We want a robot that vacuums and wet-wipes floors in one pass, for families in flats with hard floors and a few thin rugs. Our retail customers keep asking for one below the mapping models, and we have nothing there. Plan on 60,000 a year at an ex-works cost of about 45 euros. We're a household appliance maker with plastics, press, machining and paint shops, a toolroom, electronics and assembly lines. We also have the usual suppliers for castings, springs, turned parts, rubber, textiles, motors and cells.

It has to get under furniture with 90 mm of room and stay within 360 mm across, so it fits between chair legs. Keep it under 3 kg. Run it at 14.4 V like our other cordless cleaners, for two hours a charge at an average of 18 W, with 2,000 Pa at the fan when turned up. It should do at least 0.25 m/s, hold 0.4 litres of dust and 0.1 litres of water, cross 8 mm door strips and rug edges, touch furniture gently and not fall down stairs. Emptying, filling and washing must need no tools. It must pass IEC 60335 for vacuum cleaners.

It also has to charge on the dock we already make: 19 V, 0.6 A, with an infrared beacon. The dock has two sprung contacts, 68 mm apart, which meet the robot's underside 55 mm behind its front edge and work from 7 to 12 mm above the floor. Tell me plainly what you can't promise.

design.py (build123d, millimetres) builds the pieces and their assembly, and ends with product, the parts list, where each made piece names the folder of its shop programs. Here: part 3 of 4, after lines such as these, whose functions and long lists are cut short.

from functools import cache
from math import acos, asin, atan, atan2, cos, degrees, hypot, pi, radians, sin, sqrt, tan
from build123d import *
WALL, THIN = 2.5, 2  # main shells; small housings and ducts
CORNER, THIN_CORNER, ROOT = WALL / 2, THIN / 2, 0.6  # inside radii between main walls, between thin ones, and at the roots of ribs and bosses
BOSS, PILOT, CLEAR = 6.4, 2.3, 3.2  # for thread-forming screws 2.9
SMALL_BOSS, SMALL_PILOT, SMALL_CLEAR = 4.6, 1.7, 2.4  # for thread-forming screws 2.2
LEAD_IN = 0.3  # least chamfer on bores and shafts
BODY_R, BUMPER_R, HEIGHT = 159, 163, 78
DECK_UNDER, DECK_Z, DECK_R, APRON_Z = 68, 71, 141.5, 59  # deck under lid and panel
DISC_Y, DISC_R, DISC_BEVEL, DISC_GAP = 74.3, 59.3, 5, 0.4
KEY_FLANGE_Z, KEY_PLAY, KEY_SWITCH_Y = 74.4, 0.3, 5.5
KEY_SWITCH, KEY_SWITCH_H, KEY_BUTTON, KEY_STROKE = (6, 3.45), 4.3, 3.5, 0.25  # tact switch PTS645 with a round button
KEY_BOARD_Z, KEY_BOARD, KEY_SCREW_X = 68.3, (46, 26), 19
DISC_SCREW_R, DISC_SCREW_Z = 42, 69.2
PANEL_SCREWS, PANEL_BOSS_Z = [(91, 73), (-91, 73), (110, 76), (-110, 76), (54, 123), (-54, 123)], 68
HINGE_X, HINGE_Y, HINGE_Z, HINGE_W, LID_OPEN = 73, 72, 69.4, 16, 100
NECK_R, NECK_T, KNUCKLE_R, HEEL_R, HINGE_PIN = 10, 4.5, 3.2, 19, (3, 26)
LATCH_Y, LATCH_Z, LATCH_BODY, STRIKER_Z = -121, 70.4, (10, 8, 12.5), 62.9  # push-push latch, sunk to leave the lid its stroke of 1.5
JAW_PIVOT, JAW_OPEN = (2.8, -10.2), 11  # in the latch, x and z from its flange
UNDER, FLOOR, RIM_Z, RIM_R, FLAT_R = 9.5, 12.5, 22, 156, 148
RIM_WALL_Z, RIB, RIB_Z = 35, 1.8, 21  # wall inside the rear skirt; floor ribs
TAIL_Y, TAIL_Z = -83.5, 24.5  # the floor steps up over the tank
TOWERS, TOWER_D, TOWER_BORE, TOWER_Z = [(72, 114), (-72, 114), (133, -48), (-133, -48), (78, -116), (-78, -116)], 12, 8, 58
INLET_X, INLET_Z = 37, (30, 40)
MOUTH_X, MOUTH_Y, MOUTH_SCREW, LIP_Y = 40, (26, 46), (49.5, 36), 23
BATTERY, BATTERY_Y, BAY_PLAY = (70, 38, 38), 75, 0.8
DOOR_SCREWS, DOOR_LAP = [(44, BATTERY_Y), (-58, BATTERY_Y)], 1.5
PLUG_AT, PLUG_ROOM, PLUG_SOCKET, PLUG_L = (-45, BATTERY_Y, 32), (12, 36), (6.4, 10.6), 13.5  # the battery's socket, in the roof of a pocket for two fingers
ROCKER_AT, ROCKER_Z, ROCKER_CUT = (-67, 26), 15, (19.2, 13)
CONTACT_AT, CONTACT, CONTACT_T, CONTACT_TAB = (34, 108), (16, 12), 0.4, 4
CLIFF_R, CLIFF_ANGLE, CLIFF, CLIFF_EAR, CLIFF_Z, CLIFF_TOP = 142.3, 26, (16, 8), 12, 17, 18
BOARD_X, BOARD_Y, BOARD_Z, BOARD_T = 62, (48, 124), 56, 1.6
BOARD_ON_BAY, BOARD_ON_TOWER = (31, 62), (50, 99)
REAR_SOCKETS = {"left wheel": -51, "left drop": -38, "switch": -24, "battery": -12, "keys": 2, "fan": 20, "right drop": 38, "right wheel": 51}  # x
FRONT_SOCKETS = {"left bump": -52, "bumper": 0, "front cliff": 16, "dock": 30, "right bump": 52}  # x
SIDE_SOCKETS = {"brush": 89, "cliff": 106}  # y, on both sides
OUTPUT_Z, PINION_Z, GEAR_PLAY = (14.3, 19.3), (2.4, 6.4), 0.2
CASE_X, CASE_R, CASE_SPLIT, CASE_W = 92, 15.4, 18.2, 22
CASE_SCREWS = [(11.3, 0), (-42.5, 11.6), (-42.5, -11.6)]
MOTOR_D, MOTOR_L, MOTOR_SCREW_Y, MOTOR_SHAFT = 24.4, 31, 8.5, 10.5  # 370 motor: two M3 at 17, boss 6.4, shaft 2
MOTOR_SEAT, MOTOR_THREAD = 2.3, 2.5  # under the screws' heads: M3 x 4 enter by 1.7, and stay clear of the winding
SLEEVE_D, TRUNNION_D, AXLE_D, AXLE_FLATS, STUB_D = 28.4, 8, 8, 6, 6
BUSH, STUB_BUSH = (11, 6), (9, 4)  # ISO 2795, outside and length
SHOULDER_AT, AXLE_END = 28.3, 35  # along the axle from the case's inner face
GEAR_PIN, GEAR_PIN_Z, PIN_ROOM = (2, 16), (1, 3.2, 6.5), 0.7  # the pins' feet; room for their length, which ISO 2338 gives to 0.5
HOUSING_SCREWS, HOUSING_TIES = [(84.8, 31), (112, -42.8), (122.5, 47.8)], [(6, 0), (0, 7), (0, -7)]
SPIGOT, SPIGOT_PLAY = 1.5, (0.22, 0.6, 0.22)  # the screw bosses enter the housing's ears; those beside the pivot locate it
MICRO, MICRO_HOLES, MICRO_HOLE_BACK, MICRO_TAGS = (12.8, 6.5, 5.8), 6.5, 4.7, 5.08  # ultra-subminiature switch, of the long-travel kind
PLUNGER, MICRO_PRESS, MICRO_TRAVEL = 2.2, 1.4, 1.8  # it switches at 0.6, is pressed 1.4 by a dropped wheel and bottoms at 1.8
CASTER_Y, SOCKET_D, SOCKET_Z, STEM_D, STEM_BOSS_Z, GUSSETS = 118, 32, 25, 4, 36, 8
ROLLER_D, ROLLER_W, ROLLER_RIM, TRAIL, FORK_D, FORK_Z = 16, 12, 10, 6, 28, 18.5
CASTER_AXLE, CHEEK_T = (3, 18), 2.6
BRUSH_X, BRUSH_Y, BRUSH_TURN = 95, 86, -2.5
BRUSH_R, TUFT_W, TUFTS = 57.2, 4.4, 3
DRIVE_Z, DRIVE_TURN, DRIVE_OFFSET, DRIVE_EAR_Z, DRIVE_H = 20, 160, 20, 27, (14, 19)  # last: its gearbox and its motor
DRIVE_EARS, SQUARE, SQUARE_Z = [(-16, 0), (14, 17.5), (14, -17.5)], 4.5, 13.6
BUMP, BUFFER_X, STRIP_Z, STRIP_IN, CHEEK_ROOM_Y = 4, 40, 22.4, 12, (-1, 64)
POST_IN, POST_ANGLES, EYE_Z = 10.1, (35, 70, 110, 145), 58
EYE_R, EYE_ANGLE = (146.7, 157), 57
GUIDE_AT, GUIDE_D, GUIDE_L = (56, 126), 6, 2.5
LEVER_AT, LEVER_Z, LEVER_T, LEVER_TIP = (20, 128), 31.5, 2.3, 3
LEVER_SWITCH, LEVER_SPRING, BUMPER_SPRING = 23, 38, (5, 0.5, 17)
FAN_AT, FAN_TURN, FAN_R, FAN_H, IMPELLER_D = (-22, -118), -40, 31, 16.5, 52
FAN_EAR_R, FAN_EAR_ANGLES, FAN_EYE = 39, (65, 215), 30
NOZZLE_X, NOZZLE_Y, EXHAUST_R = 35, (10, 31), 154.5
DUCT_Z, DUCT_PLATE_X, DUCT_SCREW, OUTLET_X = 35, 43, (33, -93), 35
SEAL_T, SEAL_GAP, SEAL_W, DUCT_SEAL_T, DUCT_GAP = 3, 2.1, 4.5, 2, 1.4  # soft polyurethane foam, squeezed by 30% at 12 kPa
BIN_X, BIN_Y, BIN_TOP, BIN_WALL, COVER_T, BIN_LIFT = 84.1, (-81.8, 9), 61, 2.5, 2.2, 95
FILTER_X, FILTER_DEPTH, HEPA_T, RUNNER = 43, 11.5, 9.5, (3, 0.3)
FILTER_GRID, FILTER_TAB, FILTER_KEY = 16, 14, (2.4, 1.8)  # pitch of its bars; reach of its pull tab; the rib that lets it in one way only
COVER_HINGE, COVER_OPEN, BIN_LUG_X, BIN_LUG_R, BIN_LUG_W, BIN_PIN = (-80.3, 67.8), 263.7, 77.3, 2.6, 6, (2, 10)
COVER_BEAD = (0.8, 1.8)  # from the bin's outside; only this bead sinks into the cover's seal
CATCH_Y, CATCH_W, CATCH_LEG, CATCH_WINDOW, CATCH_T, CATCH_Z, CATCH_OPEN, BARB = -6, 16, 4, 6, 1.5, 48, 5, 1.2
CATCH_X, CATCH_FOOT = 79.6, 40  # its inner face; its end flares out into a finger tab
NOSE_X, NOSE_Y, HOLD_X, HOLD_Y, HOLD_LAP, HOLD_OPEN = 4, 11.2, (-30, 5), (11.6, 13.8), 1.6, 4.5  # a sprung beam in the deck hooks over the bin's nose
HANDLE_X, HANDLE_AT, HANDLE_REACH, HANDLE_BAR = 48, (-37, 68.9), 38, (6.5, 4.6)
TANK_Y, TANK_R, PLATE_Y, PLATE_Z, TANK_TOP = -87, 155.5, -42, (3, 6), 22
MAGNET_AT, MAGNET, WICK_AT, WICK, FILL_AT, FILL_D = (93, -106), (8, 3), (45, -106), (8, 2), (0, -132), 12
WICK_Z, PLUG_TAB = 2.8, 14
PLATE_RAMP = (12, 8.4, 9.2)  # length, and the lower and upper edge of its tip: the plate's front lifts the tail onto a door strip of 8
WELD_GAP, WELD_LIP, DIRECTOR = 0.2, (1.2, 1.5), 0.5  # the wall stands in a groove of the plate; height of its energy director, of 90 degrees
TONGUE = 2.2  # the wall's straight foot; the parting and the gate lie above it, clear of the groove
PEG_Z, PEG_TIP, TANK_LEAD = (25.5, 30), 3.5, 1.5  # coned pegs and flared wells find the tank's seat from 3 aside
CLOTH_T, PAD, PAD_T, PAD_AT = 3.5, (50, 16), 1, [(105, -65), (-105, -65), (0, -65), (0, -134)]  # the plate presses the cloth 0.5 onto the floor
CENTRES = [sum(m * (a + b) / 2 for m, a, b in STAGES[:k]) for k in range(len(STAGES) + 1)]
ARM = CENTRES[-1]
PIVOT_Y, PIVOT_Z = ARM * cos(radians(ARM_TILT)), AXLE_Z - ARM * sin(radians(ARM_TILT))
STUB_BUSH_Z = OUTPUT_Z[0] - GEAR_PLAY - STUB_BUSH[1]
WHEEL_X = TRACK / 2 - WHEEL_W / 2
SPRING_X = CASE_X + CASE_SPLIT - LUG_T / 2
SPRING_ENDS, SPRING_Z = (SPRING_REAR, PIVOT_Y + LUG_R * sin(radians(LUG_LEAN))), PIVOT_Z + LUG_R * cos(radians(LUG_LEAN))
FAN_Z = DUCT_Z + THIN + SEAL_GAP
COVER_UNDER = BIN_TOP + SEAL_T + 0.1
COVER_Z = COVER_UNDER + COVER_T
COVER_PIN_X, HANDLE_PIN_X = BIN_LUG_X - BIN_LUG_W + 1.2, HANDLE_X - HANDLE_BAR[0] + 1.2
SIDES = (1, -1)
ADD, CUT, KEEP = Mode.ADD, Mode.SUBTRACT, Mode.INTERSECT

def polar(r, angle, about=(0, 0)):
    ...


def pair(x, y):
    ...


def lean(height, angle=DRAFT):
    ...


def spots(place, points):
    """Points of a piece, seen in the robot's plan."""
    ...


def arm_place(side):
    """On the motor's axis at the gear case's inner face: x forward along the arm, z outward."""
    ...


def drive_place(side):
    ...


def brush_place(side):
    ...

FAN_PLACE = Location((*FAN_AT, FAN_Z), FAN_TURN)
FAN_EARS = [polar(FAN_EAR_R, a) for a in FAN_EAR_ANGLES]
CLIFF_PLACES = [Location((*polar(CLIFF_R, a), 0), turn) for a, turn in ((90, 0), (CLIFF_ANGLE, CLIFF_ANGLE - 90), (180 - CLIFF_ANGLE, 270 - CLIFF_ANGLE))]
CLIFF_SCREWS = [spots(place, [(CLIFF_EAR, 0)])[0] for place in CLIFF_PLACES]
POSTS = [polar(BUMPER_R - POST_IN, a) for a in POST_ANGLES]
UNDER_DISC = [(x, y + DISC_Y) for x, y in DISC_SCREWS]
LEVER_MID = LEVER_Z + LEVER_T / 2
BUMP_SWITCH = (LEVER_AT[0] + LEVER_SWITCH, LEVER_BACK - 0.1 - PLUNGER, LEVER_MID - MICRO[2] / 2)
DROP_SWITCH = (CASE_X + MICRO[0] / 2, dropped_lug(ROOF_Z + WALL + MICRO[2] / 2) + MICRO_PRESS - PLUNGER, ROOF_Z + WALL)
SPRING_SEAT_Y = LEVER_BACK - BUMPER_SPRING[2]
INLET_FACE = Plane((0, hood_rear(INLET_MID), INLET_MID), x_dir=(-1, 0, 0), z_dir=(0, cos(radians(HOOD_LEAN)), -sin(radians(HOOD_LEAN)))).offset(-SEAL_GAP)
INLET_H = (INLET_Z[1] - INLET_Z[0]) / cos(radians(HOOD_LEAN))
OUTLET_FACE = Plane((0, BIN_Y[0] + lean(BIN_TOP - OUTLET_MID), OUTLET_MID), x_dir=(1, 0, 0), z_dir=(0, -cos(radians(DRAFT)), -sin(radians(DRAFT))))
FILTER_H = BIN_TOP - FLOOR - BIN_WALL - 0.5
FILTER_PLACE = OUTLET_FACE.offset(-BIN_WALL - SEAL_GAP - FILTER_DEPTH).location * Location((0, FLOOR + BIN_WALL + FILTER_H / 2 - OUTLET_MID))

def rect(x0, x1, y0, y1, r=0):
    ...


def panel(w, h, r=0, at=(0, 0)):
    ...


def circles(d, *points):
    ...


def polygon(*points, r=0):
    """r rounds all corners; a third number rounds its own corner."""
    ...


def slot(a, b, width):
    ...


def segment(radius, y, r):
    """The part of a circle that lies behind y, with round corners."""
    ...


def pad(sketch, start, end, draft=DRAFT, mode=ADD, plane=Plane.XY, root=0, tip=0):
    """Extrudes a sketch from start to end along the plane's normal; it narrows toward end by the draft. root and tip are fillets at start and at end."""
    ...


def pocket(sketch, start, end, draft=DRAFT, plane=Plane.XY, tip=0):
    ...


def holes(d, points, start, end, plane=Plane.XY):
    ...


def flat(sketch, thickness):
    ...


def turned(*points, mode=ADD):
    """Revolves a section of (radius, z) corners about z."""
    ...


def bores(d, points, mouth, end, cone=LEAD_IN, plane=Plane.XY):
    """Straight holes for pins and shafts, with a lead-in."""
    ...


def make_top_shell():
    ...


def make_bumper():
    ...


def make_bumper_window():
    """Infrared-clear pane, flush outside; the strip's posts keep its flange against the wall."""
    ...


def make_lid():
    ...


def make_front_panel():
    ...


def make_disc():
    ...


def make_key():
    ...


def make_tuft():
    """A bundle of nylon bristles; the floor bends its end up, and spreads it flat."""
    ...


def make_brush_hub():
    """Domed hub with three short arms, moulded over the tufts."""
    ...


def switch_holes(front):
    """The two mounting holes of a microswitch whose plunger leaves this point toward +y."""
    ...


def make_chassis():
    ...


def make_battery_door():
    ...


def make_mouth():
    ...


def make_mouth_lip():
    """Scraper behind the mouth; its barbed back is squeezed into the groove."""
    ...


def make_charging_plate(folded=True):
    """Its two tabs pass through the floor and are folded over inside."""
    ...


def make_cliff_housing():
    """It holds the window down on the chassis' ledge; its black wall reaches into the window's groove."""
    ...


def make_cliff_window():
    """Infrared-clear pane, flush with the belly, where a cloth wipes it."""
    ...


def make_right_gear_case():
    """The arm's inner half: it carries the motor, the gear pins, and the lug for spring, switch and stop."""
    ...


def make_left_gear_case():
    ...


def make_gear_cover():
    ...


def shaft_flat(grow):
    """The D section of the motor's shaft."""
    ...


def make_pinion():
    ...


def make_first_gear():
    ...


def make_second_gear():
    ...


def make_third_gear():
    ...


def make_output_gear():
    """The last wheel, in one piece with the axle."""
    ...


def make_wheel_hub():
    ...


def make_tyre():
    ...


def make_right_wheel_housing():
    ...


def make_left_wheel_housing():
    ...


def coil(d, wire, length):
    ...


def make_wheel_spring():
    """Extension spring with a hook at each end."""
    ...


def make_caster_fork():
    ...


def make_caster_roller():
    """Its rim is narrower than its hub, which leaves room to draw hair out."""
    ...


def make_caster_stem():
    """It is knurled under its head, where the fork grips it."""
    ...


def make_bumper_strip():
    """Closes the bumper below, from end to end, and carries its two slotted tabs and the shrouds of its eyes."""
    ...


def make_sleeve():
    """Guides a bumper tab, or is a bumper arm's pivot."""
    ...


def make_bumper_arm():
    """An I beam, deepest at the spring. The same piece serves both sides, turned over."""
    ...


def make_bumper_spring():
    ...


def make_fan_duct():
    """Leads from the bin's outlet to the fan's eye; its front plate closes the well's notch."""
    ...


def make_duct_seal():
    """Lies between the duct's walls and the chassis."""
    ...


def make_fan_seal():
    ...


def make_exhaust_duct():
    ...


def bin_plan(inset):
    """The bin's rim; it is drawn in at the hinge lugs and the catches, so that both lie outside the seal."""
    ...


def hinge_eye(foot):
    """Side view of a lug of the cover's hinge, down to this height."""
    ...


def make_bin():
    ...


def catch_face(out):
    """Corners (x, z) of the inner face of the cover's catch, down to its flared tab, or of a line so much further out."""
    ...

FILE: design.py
def make_bin_cover():
    """It swings right round, until the handle's ears lie on the bin's back."""
    (hy, hz), notch = HANDLE_AT, COVER_HINGE[0] + BIN_LUG_R + 0.4
    bar, dish = HANDLE_REACH - HANDLE_BAR[0] / 2, (0, HANDLE_AT[0] + HANDLE_REACH - 16)
    with BuildSketch() as lip:
        add(bin_plan(BIN_WALL + 0.9))
        add([bin_plan(BIN_WALL + 2.6), rect(-BIN_X, BIN_X, BIN_Y[0], BIN_Y[0] + 14)], mode=CUT)
    with BuildPart() as side:
        pad(rect(HANDLE_X + 0.2, HANDLE_X + 5.2, hy - 4, hy + 4), COVER_Z, HEIGHT)
        pad(polygon((hy - 3.6, COVER_Z), (hy + 3.6, COVER_Z), (hy + 2.3, hz + 1.2), (hy + 1.2, hz + 2.4), (hy - 1.2, hz + 2.4), (hy - 2.3, hz + 1.2)), 0, BIN_X, 0, KEEP, Plane.YZ)
        pad(hinge_eye(COVER_UNDER), BIN_LUG_X - BIN_LUG_W, BIN_LUG_X - 0.2, 0, plane=Plane.YZ)
        bores(BIN_PIN[0] + 0.2, [HANDLE_AT], HANDLE_X + 5.2, HANDLE_X, plane=Plane.YZ)
    with BuildPart() as catch:  # a springy loop that rides over the bin's barb; a fingertip lifts its tab
        pad(polygon(*catch_face(0), *catch_face(CATCH_T)[::-1]), -CATCH_Y - CATCH_W, -CATCH_Y + CATCH_W, 0, plane=Plane.XZ)
        pad(rect(0, BODY_R, CATCH_Y - CATCH_W / 2, CATCH_Y + CATCH_W / 2), COVER_UNDER, CATCH_FOOT, mode=KEEP)
        pocket(rect(CATCH_Y - CATCH_W / 2 + CATCH_LEG, CATCH_Y + CATCH_W / 2 - CATCH_LEG, CATCH_Z, CATCH_Z + CATCH_WINDOW), CATCH_X - 1, BIN_X, 0, Plane.YZ)
    with BuildPart() as part:
        pad(rect(-BIN_X, BIN_X, *BIN_Y, 3.1), COVER_UNDER, COVER_Z, 0)
        for way in SIDES:
            pocket(rect(way * (BIN_LUG_X - 0.2), way * BODY_R, BIN_Y[0], notch), COVER_UNDER, COVER_Z, 0)
        pad(lip.sketch, COVER_UNDER, BIN_TOP - 2.5, root=ROOT)
        pad(bin_plan(COVER_BEAD[0]) - bin_plan(COVER_BEAD[1]), COVER_UNDER, BIN_TOP + SEAL_GAP, 0)
        pad(panel(2 * BIN_X - 9, 1.6, at=(0, BIN_Y[0] + 13)), COVER_UNDER, BIN_TOP, 0, root=ROOT)  # this rib keeps the filter down
        add([half for body in (side, catch) for half in (body.part, body.part.mirror(Plane.YZ))])
        # Finger dish under the handle, and the pips on which the handle lies
        pad(panel(36, 28, 10, dish), COVER_UNDER, COVER_UNDER - 6, 20, root=THIN_CORNER, tip=3)
        pocket(panel(33.4, 25.4, 8.7, dish), COVER_Z, COVER_Z - 6, 20, tip=THIN_CORNER)
        with GridLocations(38, 2 * bar, 2, 2):
            pad(panel(4, 3, 1, (0, hy)), COVER_Z, hz - HANDLE_BAR[1] / 2, 0)
        for way in SIDES:  # the pins stop on these holes' floors
            bores(BIN_PIN[0] - 0.08, [COVER_HINGE], way * (BIN_LUG_X - 0.2), way * COVER_PIN_X, plane=Plane.YZ)
    return part.part


def make_bin_handle():
    """A bail that folds flat either way."""
    wide, high = HANDLE_BAR
    with BuildSketch() as bail:
        add(rect(-HANDLE_X, HANDLE_X, -HANDLE_X, HANDLE_REACH, 26))
        add(rect(wide - HANDLE_X, HANDLE_X - wide, -HANDLE_X, HANDLE_REACH - wide, 26 - wide), mode=CUT)
        add(rect(-HANDLE_X, HANDLE_X, -high, HANDLE_REACH), mode=KEEP)
    with BuildPart() as part:
        for way in SIDES:
            pad(bail.sketch, 0, way * high / 2)
        pocket(rect(-2 * high, 0, -high, high) - circles(high), -BODY_R, BODY_R, 0, Plane.YZ)
        for way in SIDES:
            bores(BIN_PIN[0] - 0.08, [(0, 0)], way * HANDLE_X, way * HANDLE_PIN_X, plane=Plane.YZ)
    return part.part


def make_filter_frame():
    (wide, high), end, bar = RUNNER, FILTER_H / 2 - 1.5, 1.5 * FILTER_GRID
    runner = lambda y: (y, -high - 2 * lean(FILTER_H / 2 + y))  # a wedge, as the bin's guides open upward
    with BuildPart() as gusset:
        pad(rect(bar - 0.8, bar + 0.8, 0, end + 0.6), 0, -FILTER_TAB)
        pad(polygon((end - FILTER_TAB, 0), (end, 1 - FILTER_TAB), (end + 1, 1 - FILTER_TAB), (end + 1, 0)), 0, FILTER_X, 0, KEEP, Plane.YZ)
    with BuildPart() as part:
        pad(panel(2 * FILTER_X, FILTER_H, 1.5), FILTER_DEPTH, 0)
        for side in SIDES:
            pad(polygon((-end, 0), runner(2 - end), runner(end), (end, 0)), side * (FILTER_X - wide), side * (FILTER_X - 1.2), 0, plane=Plane.YZ)
        pad(rect(FILTER_X - 1, FILTER_X + FILTER_KEY[0], -end, end, 0.6), FILTER_DEPTH, FILTER_DEPTH - FILTER_KEY[1], 0)
        pocket(panel(2 * FILTER_X - 3, FILTER_H - 3, 0.5), FILTER_DEPTH, 1.5)
        with GridLocations(FILTER_GRID, end - 0.5, 5, 2):
            pocket(panel(FILTER_GRID - 2, end - 2.5, 2), 1.5, 0, 0)
        # Pull tab along the top, on two gussets
        pad(rect(-bar - 0.9, bar + 0.9, end - 0.6, end + 1.2), 0, -FILTER_TAB)
        add([gusset.part, gusset.part.mirror(Plane.YZ)])
    return part.part


def make_filter_mesh():
    return flat(panel(2 * FILTER_X - 3.4, FILTER_H - 3.4, 1), 0.5)


def seal(wide, high):
    with BuildPart() as part:
        with BuildSketch():
            RectangleRounded(wide + 2 * SEAL_W, high + 2 * SEAL_W, 3 + SEAL_W)
            RectangleRounded(wide, high, 3, mode=CUT)
        extrude(amount=SEAL_T)
    return part.part


def make_inlet_seal():
    return seal(2 * INLET_X, INLET_H)


def make_outlet_seal():
    return seal(2 * OUTLET_X, DUCT_Z - TAIL_Z)


def make_filter_seal():
    return seal(2 * (FILTER_X - SEAL_W), FILTER_H - 2 * SEAL_W - CORNER)


def make_cover_seal():
    return flat(bin_plan(-0.3) - bin_plan(BIN_WALL + 0.4), SEAL_T)


def make_inlet_flap():
    """Glued along its top edge; the air lifts it, and it falls shut."""
    return flat(rect(-INLET_X - 3, INLET_X + 3, -INLET_H / 2 - 3, INLET_H / 2 + 8, 2), 0.5)


# ---------------------------------------------------------------- tank and mop

def tank_plan(inset):
    return segment(TANK_R - inset, TANK_Y - inset, 7 - inset)


def make_tank(welded=True):
    """A tub that is welded by ultrasound, open side down, into a groove of the mop plate; the horn bears on the plate, 3 from the seam."""
    foot, under, magnets, pegs = PLATE_Z[1], TANK_TOP - THIN, pair(*MAGNET_AT), TOWERS[4:]
    with BuildPart() as seam:
        if welded:  # the energy director has melted into the groove's two gaps
            flash = DIRECTOR ** 2 / (2 * WELD_GAP)
            pad(tank_plan(-WELD_GAP) - tank_plan(THIN + WELD_GAP), foot, foot + flash, 0)
        else:
            pad(tank_plan(THIN / 2 - DIRECTOR), foot, foot - DIRECTOR, 45)
            pocket(tank_plan(THIN / 2 + 0.02), foot - DIRECTOR, foot, 45)
    with BuildPart() as part:
        pad(tank_plan(0), foot, foot + TONGUE, 0)
        pad(tank_plan(0), foot + TONGUE, TANK_TOP, 1)
        chamfer(part.edges().group_by(Axis.Z)[-1], 1.2)
        pocket(tank_plan(THIN), foot, under, 1, tip=THIN_CORNER)
        add(seam.part)
        with Locations(*pair(24, -112), *pair(62, -108)):  # baffles
            pad(panel(RIB, 26), under, foot + 1, root=ROOT)
        pad(circles(MAGNET[0] + 3.4, *magnets), under, TANK_TOP - MAGNET[1] - 1.5, 2, root=THIN_CORNER)
        holes(MAGNET[0] + 0.2, magnets, TANK_TOP - MAGNET[1], TANK_TOP)
        # Pegs that enter the chassis' rear screw wells and take the cloth's drag
        with Locations(*pegs):
            r, (shoulder, tip) = TOWER_BORE / 2 - 0.15, PEG_Z
            turned((0, TANK_TOP), (r, TANK_TOP), (r - 0.1, shoulder), (PEG_TIP / 2, tip), (0, tip))
            turned((0, under), (r - 1.7, under), (r - 1.9, shoulder), (0.7, tip - 2), (0, tip - 2), mode=CUT)
        # Sunk filler neck, with room for the plug's tab
        tab = FILL_AT[0] + PLUG_TAB, FILL_AT[1]
        pad(slot(FILL_AT, tab, FILL_D + 11), under, under - 1.8, 2)
        pad(circles(FILL_D + 3.4, FILL_AT), under - 1.8, under - 4.5, 2, root=THIN_CORNER)
        pocket(slot(FILL_AT, tab, FILL_D + 7.4), TANK_TOP, under, 2)
        holes(FILL_D, [FILL_AT], under - 4.5, under)
    return part.part


def make_mop_plate():
    """The tank's floor; it reaches forward to the wheels, where it ends in a ramp, and carries the cloth."""
    (foot, top), (wide, high), (run, edge, crest) = PLATE_Z, WELD_LIP, PLATE_RAMP
    plan = segment(TANK_R + WELD_GAP + wide + 0.1, PLATE_Y, 7)
    with BuildPart() as ramp:  # its upper side runs parallel to its underside, which is cut below
        pad(polygon((PLATE_Y + 1, foot), (PLATE_Y + 1, crest), (PLATE_Y - 3, crest), (PLATE_Y - 3 - (crest - foot) * run / (edge - foot), foot)), -BODY_R, BODY_R, 0, plane=Plane.YZ)
        pad(plan, top, UNDER, mode=KEEP)
    with BuildSketch() as lip:
        add(tank_plan(-WELD_GAP - wide) - tank_plan(-WELD_GAP))
        add(tank_plan(THIN + WELD_GAP) - tank_plan(THIN + WELD_GAP + wide))
    with BuildSketch() as rim:
        add(segment(TANK_R - 8, PLATE_Y - 0.5, 7))
        add(segment(TANK_R - 9.5, PLATE_Y - 2, 5.5), mode=CUT)
        add(rect(-TANK_R, TANK_R, TANK_Y + 0.6, 0), mode=KEEP)
    with BuildPart() as part:
        pad(plan, top, foot, 10)
        pad(lip.sketch, top, top + high, 0)
        pad(rim.sketch, top, UNDER - 1.5, 1)
        with Locations(*[p for x in (20, 60, 100) for p in pair(x, (PLATE_Y + TANK_Y) / 2)]):
            pad(panel(1.4, PLATE_Y - TANK_Y - 1.6), top, UNDER - 1.5, 1)
        add(ramp.part)
        pocket(polygon((PLATE_Y - run, foot), (PLATE_Y + run, 2 * edge - foot), (PLATE_Y + run, foot)), -BODY_R, BODY_R, 0, Plane.YZ)
        # Each wick sits under a metering hole
        holes(WICK[0] - 0.5, pair(*WICK_AT), foot, WICK_Z + WICK[1])
        holes(1.2, pair(*WICK_AT), foot, top)
        with Locations(*PAD_AT):
            pocket(panel(PAD[0] + 0.6, PAD[1] + 0.6, 2), foot, foot + PAD_T, 2)
    return part.part


def make_tank_plug():
    r = FILL_D / 2 + 0.35
    with BuildPart() as part:
        turned((0, 0), (r - 2, 0), (r - 1.9, -4.5), (r - 0.8, -4.5), (r, -3.5), (r, 0), (r + 2.1, 0), (r + 2.1, 1.6), (0, 1.6))
        pad(slot((0, 0), (PLUG_TAB - 1, 0), 8), 0, 1.6, 0)
        holes(0.8, [(0, 0)], 0, 1.6)  # air follows the water in through here
    return part.part


def make_wick():
    return flat(circles(WICK[0]), WICK[1])


def make_mop_cloth():
    return flat(segment(TANK_R - 1, PLATE_Y - PLATE_RAMP[0] - 1, 7), CLOTH_T)


# ---------------------------------------------------------------- boards

def make_main_board():
    with BuildPart() as part:
        pad(rect(-BOARD_X, BOARD_X, *BOARD_Y, 3), 0, BOARD_T, 0)
        holes(SMALL_CLEAR, pair(*BOARD_ON_BAY) + pair(*BOARD_ON_TOWER), 0, BOARD_T)
    return part.part


def make_key_board():
    with BuildPart() as part:
        pad(panel(*KEY_BOARD, 2), 0, BOARD_T, 0)
        holes(SMALL_CLEAR, pair(KEY_SCREW_X, 0), 0, BOARD_T)
    return part.part


def make_bumper_board():
    with BuildPart() as part:
        with BuildSketch():
            Circle(EYE_R[1])
            Circle(EYE_R[0], mode=CUT)
            add(polygon((0, 0), polar(2 * BUMPER_R, EYE_ANGLE), polar(2 * BUMPER_R, 180 - EYE_ANGLE)), mode=KEEP)
        extrude(amount=BOARD_T)
        holes(CLEAR, POSTS[1:3], 0, BOARD_T)
    return part.part


def make_cliff_board():
    with BuildPart() as part:
        pad(rect(-CLIFF[0] / 2 - 4, CLIFF_EAR + 3.2, -CLIFF[1] / 2, CLIFF[1] / 2, 1), 0, 1, 0)
        holes(SMALL_CLEAR, [(CLIFF_EAR, 0)], 0, 1)
    return part.part


# ---------------------------------------------------------------- bought parts

def pan_screw(d, length, head, high, point):
    with BuildPart() as part:
        turned((0, -length), (d * (0.1 if point > d / 2 else 0.38), -length), (d / 2, point - length), (d / 2, 0), (head / 2, 0), (head / 2, 0.55 * high), (0.32 * head, high), (0, high))
        with PolarLocations(0, 2, angular_range=180):
            pocket(panel(0.5 * head, 0.13 * head), high, 0.4 * high, 0)
    return part.part


def dowel(d, length):
    with BuildPart() as part:
        Cylinder(d / 2, length, align=(Align.CENTER, Align.CENTER, Align.MIN))
        chamfer(part.edges().filter_by(GeomType.CIRCLE), d / 10)
    return part.part


def make_caster_axle():
    """Its head stops on the fork's cheek."""
    r, length = CASTER_AXLE[0] / 2, CASTER_AXLE[1]
    with BuildPart() as part:
        turned((0, -length), (r - 0.5, -length), (r, 0.8 - length), (r, 0), (r + 1, 0), (r + 1, 0.6), (r + 0.7, 0.9), (0, 0.9))
    return part.part


def sleeve_bearing(d, bore, length):
    with BuildPart() as part:
        add(coil(d, (d - bore) / 2 - 0.01, length))
        chamfer(part.edges().filter_by(GeomType.CIRCLE), LEAD_IN)
    return part.part


def make_bush():
    return sleeve_bearing(BUSH[0], AXLE_D, BUSH[1])


def make_stub_bush():
    return sleeve_bearing(STUB_BUSH[0], STUB_D, STUB_BUSH[1])


def make_wheel_motor():
    """370 motor with the encoder's Hall board and socket on its tail."""
    with BuildPart() as part:
        pad(circles(MOTOR_D), 0, -MOTOR_L, 0)
        chamfer(part.edges().filter_by(GeomType.CIRCLE), 0.6)
        pad(circles(6.4), 0, 1.8, 0)
        pad(circles(9), -MOTOR_L, -MOTOR_L - 1, 0)
        pad(circles(MOTOR_D - 1), -MOTOR_L - 1, -MOTOR_L - 2.2, 0)
        pad(rect(-11, -7.6, -4, 4), -MOTOR_L - 2.2, -MOTOR_L - 6.5, 0)
        pad(rect(7.6, 9.2, -2, 2), -MOTOR_L - 2.2, -MOTOR_L - 5.5, 0)
        holes(2.06, [(0, 0)], -MOTOR_L - 3, 2)
        holes(3, [(0, way * MOTOR_SCREW_Y) for way in SIDES], 0, -MOTOR_THREAD)
    return part.part


def make_wheel_rotor():
    """The motor's shaft, with the encoder's magnet disc."""
    with BuildPart() as part:
        turned((0, PINION_Z[0]), (1, PINION_Z[0]), (1, -MOTOR_L - 2.5), (7, -MOTOR_L - 2.5), (7, -MOTOR_L - 5.5), (0, -MOTOR_L - 5.5))
        pad(shaft_flat(0), PINION_Z[0], MOTOR_SHAFT, 0)
        chamfer(part.edges().group_by(Axis.Z)[-1], LEAD_IN)
    return part.part


def make_brush_drive():
    ear, box, top = DRIVE_EAR_Z - DRIVE_Z, DRIVE_H[0], sum(DRIVE_H)
    with BuildPart() as part:
        pad(slot((0, 0), (DRIVE_OFFSET, 0), 24), 0, box, 0)
        pad(circles(26.4, (DRIVE_OFFSET, 0)), 0, box, 0)
        for x, y in DRIVE_EARS:
            pad(slot((x, y), (max(x, 0), 0), 7), ear, ear + THIN, 0)
        pad(circles(MOTOR_D, (DRIVE_OFFSET, 0)), box, top, 0)
        pad(circles(7, (DRIVE_OFFSET, 0)), top, top + 1.5, 0)
        with Locations((DRIVE_OFFSET, 8), (DRIVE_OFFSET, -8)):
            pad(panel(2, 0.6), top, top + 2.5, 0)
        holes(CLEAR, DRIVE_EARS, ear, ear + THIN)
        holes(6.66, [(0, 0)], 0, 10)
    return part.part


def make_brush_shaft():
    with BuildPart() as part:
        pad(circles(6.6), DRIVE_Z - 1.1, DRIVE_Z + 9.9, 0)
        pad(panel(SQUARE, SQUARE, 0.4), DRIVE_Z - 1.1, SQUARE_Z, 0)
        holes(2.5, [(0, 0)], SQUARE_Z, SQUARE_Z + 6.5)
    return part.part


def make_fan():
    (y0, y1), t = NOZZLE_Y, 1.5
    with BuildPart() as part:
        pad(circles(2 * FAN_R), 0, FAN_H, 0)
        pad(rect(0, NOZZLE_X, y0, y1), 0, FAN_H, 0)
        for ear in FAN_EARS:
            pad(slot((0, 0), ear, 8), 0, THIN, 0)
        pad(circles(28), FAN_H, FAN_H + 10, 3)
        holes(2 * (FAN_R - t), [(0, 0)], t, FAN_H - t)
        pocket(rect(0, NOZZLE_X, y0 + t, y1 - t), t, FAN_H - t, 0)
        holes(FAN_EYE, [(0, 0)], 0, t)
        holes(3.06, [(0, 0)], t, FAN_H + 8)
        holes(CLEAR, FAN_EARS, 0, THIN)
    return part.part


def make_impeller():
    r, low, high = IMPELLER_D / 2, 2.3, FAN_H - 2.3
    with BuildPart() as part:
        turned((FAN_EYE / 2 - 1, low), (r, low), (r, low + 1), (FAN_EYE / 2 - 1, low + 1))
        turned((0, high - 6), (3, high - 5), (8, high - 1.2), (r, high - 1.2), (r, high), (1.5, high), (1.5, FAN_H + 7.9), (0, FAN_H + 7.9))
        with PolarLocations(0, 9):
            pad(slot(polar(FAN_EYE / 2, 0), polar(r - 1, 38), 1), low + 1, high - 1.2, 0)
    return part.part


def make_battery():
    """Four 18650 cells, two by two, in a shrink sleeve."""
    with BuildPart() as part:
        pad(panel(*BATTERY[1:], 9.4), -BATTERY[0] / 2, BATTERY[0] / 2, 0, plane=Plane.YZ)
        fillet(part.edges().filter_by(lambda e: abs(e.center().X) > 1), 1)
    return part.part


def make_battery_socket():
    """It snaps into a panel from below; its lead goes to the main board."""
    deep, wide = PLUG_SOCKET
    with BuildPart() as part:
        pad(panel(deep, wide), -6, 10, 0)
        pad(panel(deep, wide + 3), 0, -1.2, 0)
        for way in SIDES:
            pad(polygon((way * wide / 2, THIN + 0.05), (way * (wide / 2 + 0.6), THIN + 0.05), (way * wide / 2, 8)), -2, 2, 0, plane=Plane.YZ)
        pad(polygon((deep / 2, -2.5), (deep / 2 + 0.6, -2.5), (deep / 2, -5)), -1.5, 1.5, 0, plane=Plane.XZ)  # the plug's latch catches this tooth
        pocket(panel(deep - 1.8, wide - 2), -6, 1, 0)
    return part.part


def make_battery_plug():
    """On the battery's lead; it is pinched at its two ends."""
    deep, wide = PLUG_SOCKET
    x = deep / 2
    with BuildPart() as part:
        pad(panel(deep - 2, wide - 2.2), -6, 0.8, 0)
        pad(panel(deep - 1, wide - 2), -6, -PLUG_L, 0)
        pad(polygon((x - 1, -9), (x + 0.7, -9), (x + 0.7, -12), (x + 1.6, -12), (x + 1.6, -1.4), (x + 0.7, -1.4), (x + 0.1, -2.45), (x + 0.7, -2.45), (x + 0.7, -8), (x - 1, -8)), -1.5, 1.5, 0, plane=Plane.XZ)
    return part.part


def make_power_switch():
    with BuildPart() as part:
        pad(panel(21, 15), 0, 2, 0)
        pad(panel(19, 12.7), 0, -11, 0)
        pad(polygon((-8.3, 2), (8.3, 2), (8.3, 3.1), (-8.3, 5.1)), -5, 5, 0, plane=Plane.XZ)
        with Locations(*pair(3.5, 0)):
            pad(panel(0.8, 4.8), -11, -17.1, 0)
        for way in SIDES:
            pad(polygon((way * 9.5, -THIN - 0.05), (way * 10.1, -THIN - 0.05), (way * 9.5, -8)), -2.5, 2.5, 0, plane=Plane.XZ)
    return part.part


def make_microswitch():
    wide, deep, high = MICRO
    with BuildPart() as part:
        pad(rect(-wide / 2, wide / 2, -deep, 0, 0.4), 0, high, 0)
        with GridLocations(MICRO_TAGS, 1, 3, 1):
            pad(rect(-0.45, 0.45, -deep - 3, -deep), high / 2 - 0.2, high / 2 + 0.2, 0)
        holes(2, switch_holes((0, 0)), 0, high)
        pocket(rect(-1.5, 1.5, -2 - MICRO_TRAVEL, 0), high / 2 - 0.65, high / 2 + 0.65, 0)
        pocket(rect(-2.1, 2.1, -2 - MICRO_TRAVEL, -1.2), high / 2 - 0.65, high / 2 + 0.65, 0)
    return part.part


def make_plunger():
    with BuildPart() as part:
        with BuildSketch(Plane.XY.offset(MICRO[2] / 2 - 0.6)):
            add(rect(-1.45, 1.45, -2, PLUNGER, 0.9))
            add(rect(-2.05, 2.05, -2, -1.2))
        extrude(amount=1.2)
    return part.part


def make_key_switch():
    wide, high = KEY_SWITCH
    with BuildPart() as part:
        pad(panel(wide, wide, 0.3), 0, high, 0)
        holes(KEY_BUTTON + 0.1, [(0, 0)], high - 0.6, high)
        pocket(panel(4.3, 4.3), high - 1.4 - KEY_STROKE, high - 0.6, 0)
    return part.part


def make_key_stem():
    high = KEY_SWITCH[1]
    with BuildPart() as part:
        pad(panel(4.2, 4.2), high - 1.4, high - 0.6, 0)
        pad(circles(KEY_BUTTON), high - 0.6, KEY_SWITCH_H, 0)
    return part.part


def make_latch():
    wide, deep, high = LATCH_BODY
    with BuildPart() as part:
        pad(panel(wide + 2, deep + 2, 0.5), 0, 0.6, 0)
        pad(panel(wide, deep), 0, -high, 0)
        for way in SIDES:
            pad(polygon((way * deep / 2, DECK_UNDER - LATCH_Z - 0.05), (way * (deep / 2 + 0.6), DECK_UNDER - LATCH_Z - 0.05), (way * deep / 2, -8)), -2, 2, 0, plane=Plane.YZ)
        pocket(rect(-1.8, wide / 2, -2, 2), 0.6, STRIKER_Z - LATCH_Z, 0)
        pocket(rect(1.2, wide / 2, -2, 2), 0, 0.7 - high, 0)
        holes(1.5, [JAW_PIVOT], -deep / 2, deep / 2, Plane.XZ)
    return part.part


def make_latch_jaw():
    (x, z), hook = JAW_PIVOT, STRIKER_Z + 2.65 - LATCH_Z
    with BuildPart() as part:
        pad(polygon((x - 0.6, z), (x + 0.6, z), (x + 0.6, hook + 2), (x - 0.6, hook + 2), (1.2, hook + 0.4), (1.2, hook), (x - 0.6, hook)), -1.9, 1.9, 0, plane=Plane.XZ)
        pad(circles(2.6, JAW_PIVOT), -1.9, 1.9, 0, plane=Plane.XZ)
        pad(circles(1.4, JAW_PIVOT), -3.5, 3.5, 0, plane=Plane.XZ)
    return part.part


def make_hepa_filter():
    wide, high, pleats = 2 * FILTER_X - 3.1, FILTER_H - 3.1, 18
    step = (wide - 3) / pleats / 2
    zigzag = [(1.5 - wide / 2 + k * step, 0.6 + (HEPA_T - 2.4) * (k % 2)) for k in range(2 * pleats + 1)]
    with BuildPart() as part:
        pad(panel(wide, high, 0.6), 0, HEPA_T, 0)
        pocket(panel(wide - 3, high - 3), 0, HEPA_T, 0)
        pad(polygon(*zigzag, *[(x, z + 1.2) for x, z in zigzag[::-1]]), 1.5 - high / 2, high / 2 - 1.5, 0, plane=Plane.XZ)
    return part.part


def make_magnet():
    with BuildPart() as part:
        pad(circles(MAGNET[0]), 0, MAGNET[1], 0)
        chamfer(part.edges().filter_by(GeomType.CIRCLE), 0.2)
    return part.part


def make_hook_pad():
    return flat(panel(*PAD, 2), PAD_T)


# ---------------------------------------------------------------- placing, cables and order

def down(points, z):
    """Screws that are driven downward."""
    return [Location((x, y, z)) for x, y in points]


def up(points, z):
    return [Location((x, y, z), (180, 0, 0)) for x, y in points]


def on_arms(*places):
    return [arm_place(side) * (p if isinstance(p, Location) else Location(p)) for side in SIDES for p in places]


def along_x(x, y, z):
    """Pins that lie across the robot, one on each side, from +x and from -x outward."""
    return [Location((side * x, y, z), (0, side * 90, 0)) for side in SIDES]


def copies(piece, first, last=None):
    return [f"{piece}-{n}" for n in (range(first, last + 1) if last else range(1, first + 1))]


def by_use(piece, uses):
    """The names of a screw's copies, by where they are used."""
    names, done = {}, 0
    for use, places in uses.items():
        names[use], done = copies(piece, done + 1, done + len(places)), done + len(places)
    return names


def half(names, n):
    """Those of the right side (1) or of the left (2)."""
    return names[(n - 1) * len(names) // 2:n * len(names) // 2]


def put(names, way, travel):
    return {"put": [names] if isinstance(names, str) else names, "from": list(way), "travel": travel}


def hinge(name, on, moves, at, axis, **more):
    return {"name": name, "type": "hinge", "on": on, "moves": moves, "at": list(at), "axis": list(axis), **more}


def slide(name, on, moves, at, axis, travel, **more):
    return {"name": name, "type": "slide", "on": on, "moves": moves, "at": list(at), "axis": list(axis), "range": [0, travel], **more}


def lead(colours, d, body, start, across, leaves, way, socket):
    """A bundle of cores from terminals that lie across apart, along the points of its way, into a socket of the main board."""
    (mouth, into, pitch), n = socket, len(colours)
    points = [Vector(p) for p in (start, *way, mouth)]
    bends = [((b - a).normalized() + (c - b).normalized()).normalized() for a, b, c in zip(points, points[1:], points[2:])]
    ways, row = [Vector(leaves).normalized(), *bends, Vector(into)], Vector(into).cross(Vector(0, 0, 1))
    sideways = [row]
    for w in bends[::-1]:
        sideways.insert(0, (sideways[0] - w * sideways[0].dot(w)).normalized())
    cores = []
    for k, colour in enumerate(colours):
        nth, (u, v) = k - (n - 1) / 2, polar(d / 2 / sin(pi / max(n, 2)), 180 + 360 * k / n)
        through = [points[0] + Vector(across) * nth, *[p + s * u + s.cross(w) * v for p, w, s in zip(points[1:], bends, sideways)], points[-1] + row * pitch * nth]
        cores.append({"d": d, "finish": f"{colour} plastic", "through": [[body if i == 0 else "frame", list(p), list(w)] for i, (p, w) in enumerate(zip(through, ways))]})
    return cores


def socket(name, side=0, pitch=1.25, shift=0):
    """Where the cores end in a socket of the main board, the way into it, and its pitch."""
    z, deep = BOARD_Z + BOARD_T + 2.2, 3 * pitch - 2
    if side:
        return (side * (BOARD_X - deep), SIDE_SOCKETS[name], z), (-side, 0, 0), pitch
    if name in REAR_SOCKETS:
        return (REAR_SOCKETS[name], BOARD_Y[0] + deep, z), (0, 1, 0), pitch
    return (FRONT_SOCKETS[name] + shift, BOARD_Y[1] - deep, z), (0, -1, 0), pitch


if __name__ == "__main__":
    X, Y, Z, BACK, DOWN = (1, 0, 0), (0, 1, 0), (0, 0, 1), (0, -1, 0), (0, 0, -1)
    screw_places = {
        "shell": up(TOWERS, TOWER_Z - WALL),
        "housing": down([(side * x, y) for side in SIDES for x, y in HOUSING_SCREWS], PIVOT_Z + SPIGOT + WALL),
        "wheel": on_arms((-ARM, 0, AXLE_END + THIN)),
        "drive": down([p for side in SIDES for p in spots(drive_place(side), DRIVE_EARS)], DRIVE_EAR_Z + THIN),
        "strip": up(POSTS, EYE_Z - THIN),
        "guide": down(pair(*GUIDE_AT), STRIP_Z + GUIDE_L + 1),
        "lever": down(pair(*LEVER_AT), LEVER_Z + GUIDE_L + 1.1),
        "duct": down([DUCT_SCREW], DUCT_Z + THIN),
    }
    small_places = {
        "case": on_arms(*[(x, y, CASE_W - THIN) for x, y in CASE_SCREWS]),
        "board": down(pair(*BOARD_ON_BAY) + pair(*BOARD_ON_TOWER), BOARD_Z + BOARD_T),
        "cliff": down(CLIFF_SCREWS, CLIFF_TOP + 1),
        "mouth": up(pair(*MOUTH_SCREW), UNDER),
        "door": up(DOOR_SCREWS, UNDER + 2.6),
        "panel": up(PANEL_SCREWS, PANEL_BOSS_Z - THIN),
        "disc": up(UNDER_DISC, DISC_SCREW_Z),
        "keys": up(pair(KEY_SCREW_X, DISC_Y), KEY_BOARD_Z),
    }
    switch_places = [Location((side * DROP_SWITCH[0], *DROP_SWITCH[1:])) for side in SIDES] + [Location((side * BUMP_SWITCH[0], *BUMP_SWITCH[1:])) for side in SIDES]
    key_switch_places = down([(0, DISC_Y + way * KEY_SWITCH_Y) for way in SIDES], KEY_BOARD_Z + BOARD_T)
    wheel_places = on_arms((-ARM, 0, WHEEL_X - CASE_X))
    caster_axle = (0, CASTER_Y - TRAIL, ROLLER_D / 2)

    chassis, top_shell, front_panel, lid, disc, key = make_chassis(), make_top_shell(), make_front_panel(), make_lid(), make_disc(), make_key()
    bumper, window, strip, sleeve, bumper_arm, bumper_spring = make_bumper(), make_bumper_window(), make_bumper_strip(), make_sleeve(), make_bumper_arm(), make_bumper_spring()
    gear_cover, pinion, first_gear, second_gear, third_gear, output_gear = make_gear_cover(), make_pinion(), make_first_gear(), make_second_gear(), make_third_gear(), make_output_gear()

    wheel_hub, tyre, wheel_spring, wheel_motor, wheel_rotor = make_wheel_hub(), make_tyre(), make_wheel_spring(), make_wheel_motor(), make_wheel_rotor()
    bush, stub_bush = make_bush(), make_stub_bush()
    brush_drive, brush_shaft, brush_hub, tuft = make_brush_drive(), make_brush_shaft(), make_brush_hub(), make_tuft()
    microswitch, plunger, key_switch, key_stem = make_microswitch(), make_plunger(), make_key_switch(), make_key_stem()
    cliff_window, cliff_housing, cliff_board, charging_plate = make_cliff_window(), make_cliff_housing(), make_cliff_board(), make_charging_plate()
    wick, magnet, hook_pad = make_wick(), make_magnet(), make_hook_pad()
    gear_pin, hinge_pin, bin_pin = dowel(*GEAR_PIN), dowel(*HINGE_PIN), dowel(*BIN_PIN)
    screw, long_screw, small_screw = pan_screw(2.9, 9.5, 5.5, 2.4, 2.3), pan_screw(2.9, 13, 5.5, 2.4, 2.3), pan_screw(2.2, 6.5, 4.2, 1.8, 1.75)
    motor_screw, brush_screw, switch_screw = pan_screw(3, 4, 5.6, 2.4, 0.36), pan_screw(2.5, 6, 5, 2.1, 0.3), pan_screw(1.9, 10, 3.6, 1.6, 1.5)

    assembly = Compound(children=[
        Location() * chassis,  # Chassis-1
        Location() * top_shell,  # Top shell-1
        Location() * front_panel,  # Front panel-1
        Location() * lid,  # Lid-1
        *[place * hinge_pin for place in along_x(HINGE_X - HINGE_PIN[1] / 2, HINGE_Y, HINGE_Z)],  # Hinge pin
        Location((0, LATCH_Y, LATCH_Z)) * make_latch(),  # Latch-1
        Location((0, LATCH_Y, LATCH_Z)) * make_latch_jaw(),  # Latch jaw-1
        Location((0, DISC_Y, 0)) * disc,  # Disc-1
        *[Location((0, DISC_Y, KEY_FLANGE_Z), turn) * key for turn in (180, 0)],  # Key
        Location((0, DISC_Y, KEY_BOARD_Z)) * make_key_board(),  # Key board-1
        *[place * key_switch for place in key_switch_places],  # Key switch
        *[place * key_stem for place in key_switch_places],  # Key stem
        Location() * bumper,  # Bumper-1
        Location() * window,  # Bumper window-1
        Location() * strip,  # Bumper strip-1
        Location((0, 0, EYE_Z + BOARD_T), (0, 180, 0)) * make_bumper_board(),  # Bumper board-1
        *[place * sleeve for place in down(pair(*GUIDE_AT), STRIP_Z - 0.2) + down(pair(*LEVER_AT), LEVER_Z - 0.1)],  # Sleeve
        *[Location((side * LEVER_AT[0], LEVER_AT[1], LEVER_MID), (0, 90 - 90 * side, 0)) * bumper_arm for side in SIDES],  # Bumper arm
        *[Location((x, y, LEVER_MID), (-90, 0, 0)) * bumper_spring for x, y in pair(LEVER_AT[0] + LEVER_SPRING, SPRING_SEAT_Y)],  # Bumper spring
        *[place * microswitch for place in switch_places],  # Microswitch
        *[place * plunger for place in switch_places],  # Plunger
        Location() * make_right_wheel_housing(),  # Right wheel housing-1
        Location() * make_left_wheel_housing(),  # Left wheel housing-1
        arm_place(1) * make_right_gear_case(),  # Right gear case-1
        arm_place(-1) * make_left_gear_case(),  # Left gear case-1
        *[place * gear_cover for place in on_arms((0, 0, 0))],  # Gear cover
        *[place * wheel_motor for place in on_arms((0, 0, 0))],  # Wheel motor
        *[place * wheel_rotor for place in on_arms((0, 0, 0))],  # Wheel rotor
        *[place * pinion for place in on_arms((0, 0, 0))],  # Pinion
        *[place * first_gear for place in on_arms((-CENTRES[1], 0, 0))],  # First gear
        *[place * second_gear for place in on_arms((-CENTRES[2], 0, 0))],  # Second gear
        *[place * third_gear for place in on_arms((-CENTRES[3], 0, 0))],  # Third gear
        *[place * output_gear for place in on_arms((-ARM, 0, 0))],  # Output gear
        *[place * gear_pin for place in on_arms(*[(-c, 0, z) for c, z in zip(CENTRES[1:4], GEAR_PIN_Z)])],  # Gear pin
        *[place * bush for place in on_arms((-ARM, 0, CASE_W - 1))],  # Bush
        *[place * stub_bush for place in on_arms((-ARM, 0, STUB_BUSH_Z))],  # Stub bush
        *[place * wheel_hub for place in wheel_places],  # Wheel hub
        *[place * tyre for place in wheel_places],  # Tyre
        *[Location((x, y, SPRING_Z), (-90, 0, 0)) * wheel_spring for x, y in pair(SPRING_X, SPRING_ENDS[0])],  # Wheel spring
        Location((0, CASTER_Y, 0)) * make_caster_fork(),  # Caster fork-1
        Location(caster_axle, (0, 90, 0)) * make_caster_roller(),  # Caster roller-1
        Location(caster_axle, (0, 90, 0)) * Location((0, 0, ROLLER_W / 2 + 0.18 + CHEEK_T)) * make_caster_axle(),  # Caster axle-1
        Location((0, CASTER_Y, FORK_Z)) * make_caster_stem(),  # Caster stem-1
        *[drive_place(side) * brush_drive for side in SIDES],  # Brush drive
        *[brush_place(side) * brush_shaft for side in SIDES],  # Brush shaft
        *[brush_place(side) * brush_hub for side in SIDES],  # Brush hub
        *[brush_place(side) * Rot(0, 0, k * 360 / TUFTS) * tuft for side in SIDES for k in range(TUFTS)],  # Tuft
        Location() * make_mouth(),  # Mouth-1
        Location((0, LIP_Y, UNDER)) * make_mouth_lip(),  # Mouth lip-1
        Location() * make_fan_duct(),  # Fan duct-1
        Location((0, 0, TAIL_Z)) * make_duct_seal(),  # Duct seal-1
        FAN_PLACE * Location((0, 0, -SEAL_T)) * make_fan_seal(),  # Fan seal-1
        FAN_PLACE * make_fan(),  # Fan-1
        FAN_PLACE * make_impeller(),  # Impeller-1
        FAN_PLACE * make_exhaust_duct(),  # Exhaust duct-1
        Location() * make_bin(),  # Bin-1
        Location() * make_bin_cover(),  # Bin cover-1
        Location((0, *HANDLE_AT)) * make_bin_handle(),  # Bin handle-1
        *[place * bin_pin for place in along_x(COVER_PIN_X, *COVER_HINGE) + along_x(HANDLE_PIN_X, *HANDLE_AT)],  # Bin pin
        FILTER_PLACE * make_filter_frame(),  # Filter frame-1
        FILTER_PLACE * Location((0, 0, 1.5)) * make_filter_mesh(),  # Filter mesh-1
        FILTER_PLACE * Location((0, 0, 2)) * make_hepa_filter(),  # HEPA filter-1
        FILTER_PLACE * Location((0, 0, FILTER_DEPTH)) * make_filter_seal(),  # Filter seal-1
        Location((0, 0, BIN_TOP)) * make_cover_seal(),  # Cover seal-1
        INLET_FACE.location * make_inlet_seal(),  # Inlet seal-1
        INLET_FACE.offset(-BIN_WALL - 0.5).location * make_inlet_flap(),  # Inlet flap-1
        OUTLET_FACE.location * make_outlet_seal(),  # Outlet seal-1
        Location() * make_tank(),  # Tank-1
        Location() * make_mop_plate(),  # Mop plate-1
        Location((*FILL_AT, TANK_TOP - THIN)) * make_tank_plug(),  # Tank plug-1
        *[place * wick for place in down(pair(*WICK_AT), WICK_Z)],  # Wick
        *[place * magnet for place in down(pair(*MAGNET_AT), RIM_Z) + down(pair(*MAGNET_AT), TANK_TOP - MAGNET[1])],  # Magnet
        *[place * hook_pad for place in down(PAD_AT, PLATE_Z[0])],  # Hook pad
        Location() * make_mop_cloth(),  # Mop cloth-1
        Location((0, BATTERY_Y, UNDER + THIN + BATTERY[2] / 2)) * make_battery(),  # Battery-1
        Location(PLUG_AT) * make_battery_socket(),  # Battery socket-1
        Location(PLUG_AT) * make_battery_plug(),  # Battery plug-1
        Location() * make_battery_door(),  # Battery door-1
        Location((*ROCKER_AT, ROCKER_Z), (180, 0, 0)) * make_power_switch(),  # Power switch-1
        *[place * charging_plate for place in down(pair(*CONTACT_AT), UNDER)],  # Charging plate
        *[place * Location((0, 0, UNDER)) * cliff_window for place in CLIFF_PLACES],  # Cliff window
        *[place * cliff_housing for place in CLIFF_PLACES],  # Cliff housing
        *[place * Location((0, 0, CLIFF_TOP + 1), (180, 0, 0)) * cliff_board for place in CLIFF_PLACES],  # Cliff board
        Location((0, 0, BOARD_Z)) * make_main_board(),  # Main board-1
        *[place * screw for places in screw_places.values() for place in places],  # Screw
        *[place * small_screw for places in small_places.values() for place in places],  # Small screw
        *[place * long_screw for place in down(spots(FAN_PLACE, FAN_EARS), FAN_Z + THIN)],  # Fan screw
        *[place * motor_screw for place in on_arms(*[(0, way * MOTOR_SCREW_Y, MOTOR_SEAT) for way in SIDES])],  # Motor screw
        *[place * switch_screw for place in down(pair(*switch_holes(BUMP_SWITCH)[1]), BUMP_SWITCH[2] + MICRO[2])],  # Switch screw
        *[place * brush_screw for place in up(pair(BRUSH_X, BRUSH_Y), SQUARE_Z - 1.7)],  # Brush screw
    ])

    screws, small, hook_pads = by_use("Screw", screw_places), by_use("Small screw", small_places), copies("Hook pad", len(PAD_AT))
    SHELL, BLACK, WHITE = "#3e3e3e plastic", "#232323 plastic", "#eeeeea plastic"

    def made(name, material, finish, **more):
        return {name: {"folder": name.lower().replace(" ", "_"), "material": material, "finish": finish, **more}}

    def bought(name, sold_as, material, finish, grams, **more):
        return {name: {"bought": sold_as, "material": material, "finish": finish, "grams": grams, **more}}

    def tapped(d, pitch, start, end):
        return {"male": False, "d": d, "pitch": pitch, "from": list(start), "to": list(end)}

    MOTOR, GEARMOTOR = "DC motor 370, 12 V 0.3 A, 5200 rpm, D shaft, with Hall encoder", "side brush gear motor 12 V 0.15 A, 50:1, 160 rpm"
    BLOWER, MICROSWITCH, TACT, PUSH_LATCH = "brushless vacuum fan motor 14.4 V 18 W, 2000 Pa, PWM", "long-travel microswitch 12.8 x 5.8, pin plunger, 30 V 0.1 A", "tact switch PTS645 6 x 6 x 4.3, round button, 12 V 50 mA", "push-push latch, snap-in"
    # Bin and bin cover are of the clear grade, MABS; motor and brush screws carry a nylon locking patch
    pieces = {
        **made("Chassis", "ABS", BLACK), **made("Top shell", "ABS", SHELL), **made("Front panel", "ABS", SHELL), **made("Lid", "ABS", SHELL),
        **made("Disc", "ABS", SHELL), **made("Key", "ABS", "#c9c9c9 paint"), **made("Bumper", "ABS", SHELL), **made("Bumper window", "PC", "#120d10 plastic"),
        **made("Bumper strip", "ABS", BLACK), **made("Sleeve", "acetal (POM)", WHITE), **made("Bumper arm", "acetal (POM)", BLACK),
        **made("Bumper spring", "stainless steel 304", "stainless steel"), **made("Wheel spring", "spring steel", "zinc steel"),
        **made("Right wheel housing", "ABS", BLACK), **made("Left wheel housing", "ABS", BLACK),
        **made("Right gear case", "ABS", BLACK), **made("Left gear case", "ABS", BLACK), **made("Gear cover", "ABS", BLACK),
        **made("Pinion", "acetal (POM)", WHITE), **made("First gear", "acetal (POM)", WHITE), **made("Second gear", "acetal (POM)", WHITE),
        **made("Third gear", "acetal (POM)", WHITE), **made("Output gear", "acetal (POM)", WHITE), **made("Wheel hub", "ABS", BLACK), **made("Tyre", "TPE", "#4a4a4a rubber"),
        **made("Caster fork", "acetal (POM)", BLACK), **made("Caster roller", "PA6", WHITE), **made("Caster stem", "cold-heading steel C10C", "zinc steel"),
        **made("Brush hub", "PP", BLACK), **made("Mouth", "ABS", BLACK), **made("Mouth lip", "TPE", "#4a4a4a rubber"),
        **made("Fan duct", "ABS", BLACK), **made("Duct seal", "foam", "black foam"), **made("Fan seal", "foam", "black foam"), **made("Exhaust duct", "ABS", BLACK),
        **made("Bin", "ABS", "clear"), **made("Bin cover", "ABS", "clear"), **made("Bin handle", "ABS", "#777777 plastic"),
        **made("Filter frame", "PP", "#777777 plastic"), **made("Filter mesh", "fabric", "white fabric"), **made("Filter seal", "foam", "black foam"), **made("Cover seal", "foam", "black foam"),
        **made("Inlet seal", "foam", "black foam"), **made("Outlet seal", "foam", "black foam"), **made("Inlet flap", "rubber EPDM", "black rubber", flexible=True),
        **made("Tank", "ABS", BLACK, set=True), **made("Mop plate", "ABS", BLACK), **made("Tank plug", "silicone", "#777777 rubber"),
        **made("Wick", "felt", "white felt"), **made("Mop cloth", "fabric", "#b9bec4 fabric"), **made("Battery door", "ABS", BLACK),
        **made("Charging plate", "brass C260", "nickel", set=True), **made("Cliff housing", "ABS", BLACK), **made("Cliff window", "PC", "#120d10 plastic"),
        **made("Main board", "FR4", "green"), **made("Key board", "FR4", "green"), **made("Bumper board", "FR4", "green"), **made("Cliff board", "FR4", "green"),
        **bought("Wheel motor", MOTOR, "steel", "zinc steel", 56, threads=[tapped(3, 0.5, (0, way * MOTOR_SCREW_Y, 0), (0, way * MOTOR_SCREW_Y, -MOTOR_THREAD)) for way in SIDES]),
        **bought("Wheel rotor", MOTOR, "steel", "blackened steel", 4),
        **bought("Brush drive", GEARMOTOR, "steel", "#8d8f92 plastic", 43),
        **bought("Brush shaft", GEARMOTOR, "steel", "steel", 3, threads=[tapped(2.5, 0.45, (0, 0, SQUARE_Z), (0, 0, SQUARE_Z + 6.5))]),
        **bought("Fan", BLOWER, "PBT-GF30", BLACK, 95), **bought("Impeller", BLOWER, "PBT-GF30", WHITE, 25),
        **bought("Battery", "lithium-ion battery pack, 4 x 18650, 14.4 V 2600 mAh, with protection board and thermistor NTC 10k B3435", "PVC", "#2a62c9 plastic", 200),
        **bought("Battery socket", "wire-to-wire socket, 3-way, 2.5 pitch, 3 A, snap-in", "PA6", WHITE, 0.8), **bought("Battery plug", "wire-to-wire plug, 3-way, 2.5 pitch, 3 A, latching", "PA6", WHITE, 0.6),
        **bought("Microswitch", MICROSWITCH, "PBT-GF30", BLACK, 0.5), **bought("Plunger", MICROSWITCH, "acetal (POM)", "red plastic", 0.02),
        **bought("Key switch", TACT, "PA6", BLACK, 0.15), **bought("Key stem", TACT, "PA6", BLACK, 0.03),
        **bought("Latch", PUSH_LATCH, "acetal (POM)", BLACK, 1.2), **bought("Latch jaw", PUSH_LATCH, "acetal (POM)", BLACK, 0.1),
        **bought("HEPA filter", "pleated HEPA filter 83 x 42.5 x 9.5, washable", "PET", WHITE, 11),
        **bought("Tuft", "nylon bristle tuft, 0.2 filament", "PA6", "#8c8c8c plastic", 0.25),
        **bought("Bush", "sintered bronze bush ISO 2795 8 x 11 x 6", "sintered bronze", "bronze", 1.8), **bought("Stub bush", "sintered bronze bush ISO 2795 6 x 9 x 4", "sintered bronze", "bronze", 1),
        **bought("Bin pin", "half-knurled pin 2 x 10", "stainless steel 304", "stainless steel", 0.3), **bought("Caster axle", "flat-headed pin 3 x 18, knurled under the head", "stainless steel 304", "stainless steel", 1),
        **bought("Hook pad", "self-adhesive hook tape 16 x 50", "fabric", "black fabric", 0.4),
        "Power switch": {"bought": "SWITCH rocker"}, "Magnet": {"bought": "MAGNET 8x3"},
        "Gear pin": {"bought": "ISO2338 2x16"}, "Hinge pin": {"bought": "ISO2338 3x26"},
        "Screw": {"bought": "TAPPING 2.9x9.5"}, "Fan screw": {"bought": "TAPPING 2.9x13"}, "Small screw": {"bought": "TAPPING 2.2x6.5"}, "Switch screw": {"bought": "TAPPING 1.9x10"},
        "Motor screw": {"bought": "ISO7045 M3x4"}, "Brush screw": {"bought": "ISO7045 M2.5x6"},
    }

    bodies = {
        "frame": ["Chassis-1"],
        "bumper": ["Bumper-1", "Bumper window-1", "Bumper strip-1", "Bumper board-1", *screws["strip"]],
        "caster": ["Caster fork-1", "Caster stem-1", "Caster axle-1"],
        "roller": ["Caster roller-1"],
        "impeller": ["Impeller-1"],
        "lid": ["Lid-1", *copies("Hinge pin", 2)],
        "latch jaw": ["Latch jaw-1"],
        "power key": ["Key-1", "Key stem-1"],
        "home key": ["Key-2", "Key stem-2"],
        "bin": ["Bin-1", "Filter frame-1", "Filter mesh-1", "HEPA filter-1", "Filter seal-1", "Cover seal-1", "Inlet seal-1", "Outlet seal-1", "Inlet flap-1"],
        "bin cover": ["Bin cover-1", "Bin pin-1", "Bin pin-2"],
        "bin handle": ["Bin handle-1", "Bin pin-3", "Bin pin-4"],
    }
    # Pinions, gear pins, hinge pins and bushes are only lightly pressed: their neighbours shut them in at both ends
    joins = [
        ["Latch-1", "Top shell-1", "snap"], ["Power switch-1", "Chassis-1", "snap"], ["Battery socket-1", "Chassis-1", "snap"], ["Battery plug-1", "Battery socket-1", "snap"],
        ["Mouth lip-1", "Mouth-1", "press"], ["Exhaust duct-1", "Fan-1", "glue"],
        ["Caster stem-1", "Caster fork-1", "press"], ["Caster axle-1", "Caster fork-1", "press"], ["HEPA filter-1", "Filter frame-1", "press"],
        *[[name, "Bin-1", "glue"] for name in ("Inlet seal-1", "Outlet seal-1", "Cover seal-1", "Inlet flap-1")],
        ["Filter seal-1", "HEPA filter-1", "glue"], ["Duct seal-1", "Fan duct-1", "glue"], ["Fan seal-1", "Fan-1", "glue"],
        ["Mop plate-1", "Tank-1", "weld"], ["Tank plug-1", "Tank-1", "press"],
        *[[name, "Mop plate-1", "glue"] for name in hook_pads],
        *[[name, "Mop cloth-1", "sew"] for name in hook_pads],
    ]
    lid_open = {"latch": JAW_OPEN, "lid": LID_OPEN}
    bin_free = {**lid_open, "bin catch": HOLD_OPEN}
    bin_out = {**bin_free, "bin lift": BIN_LIFT}
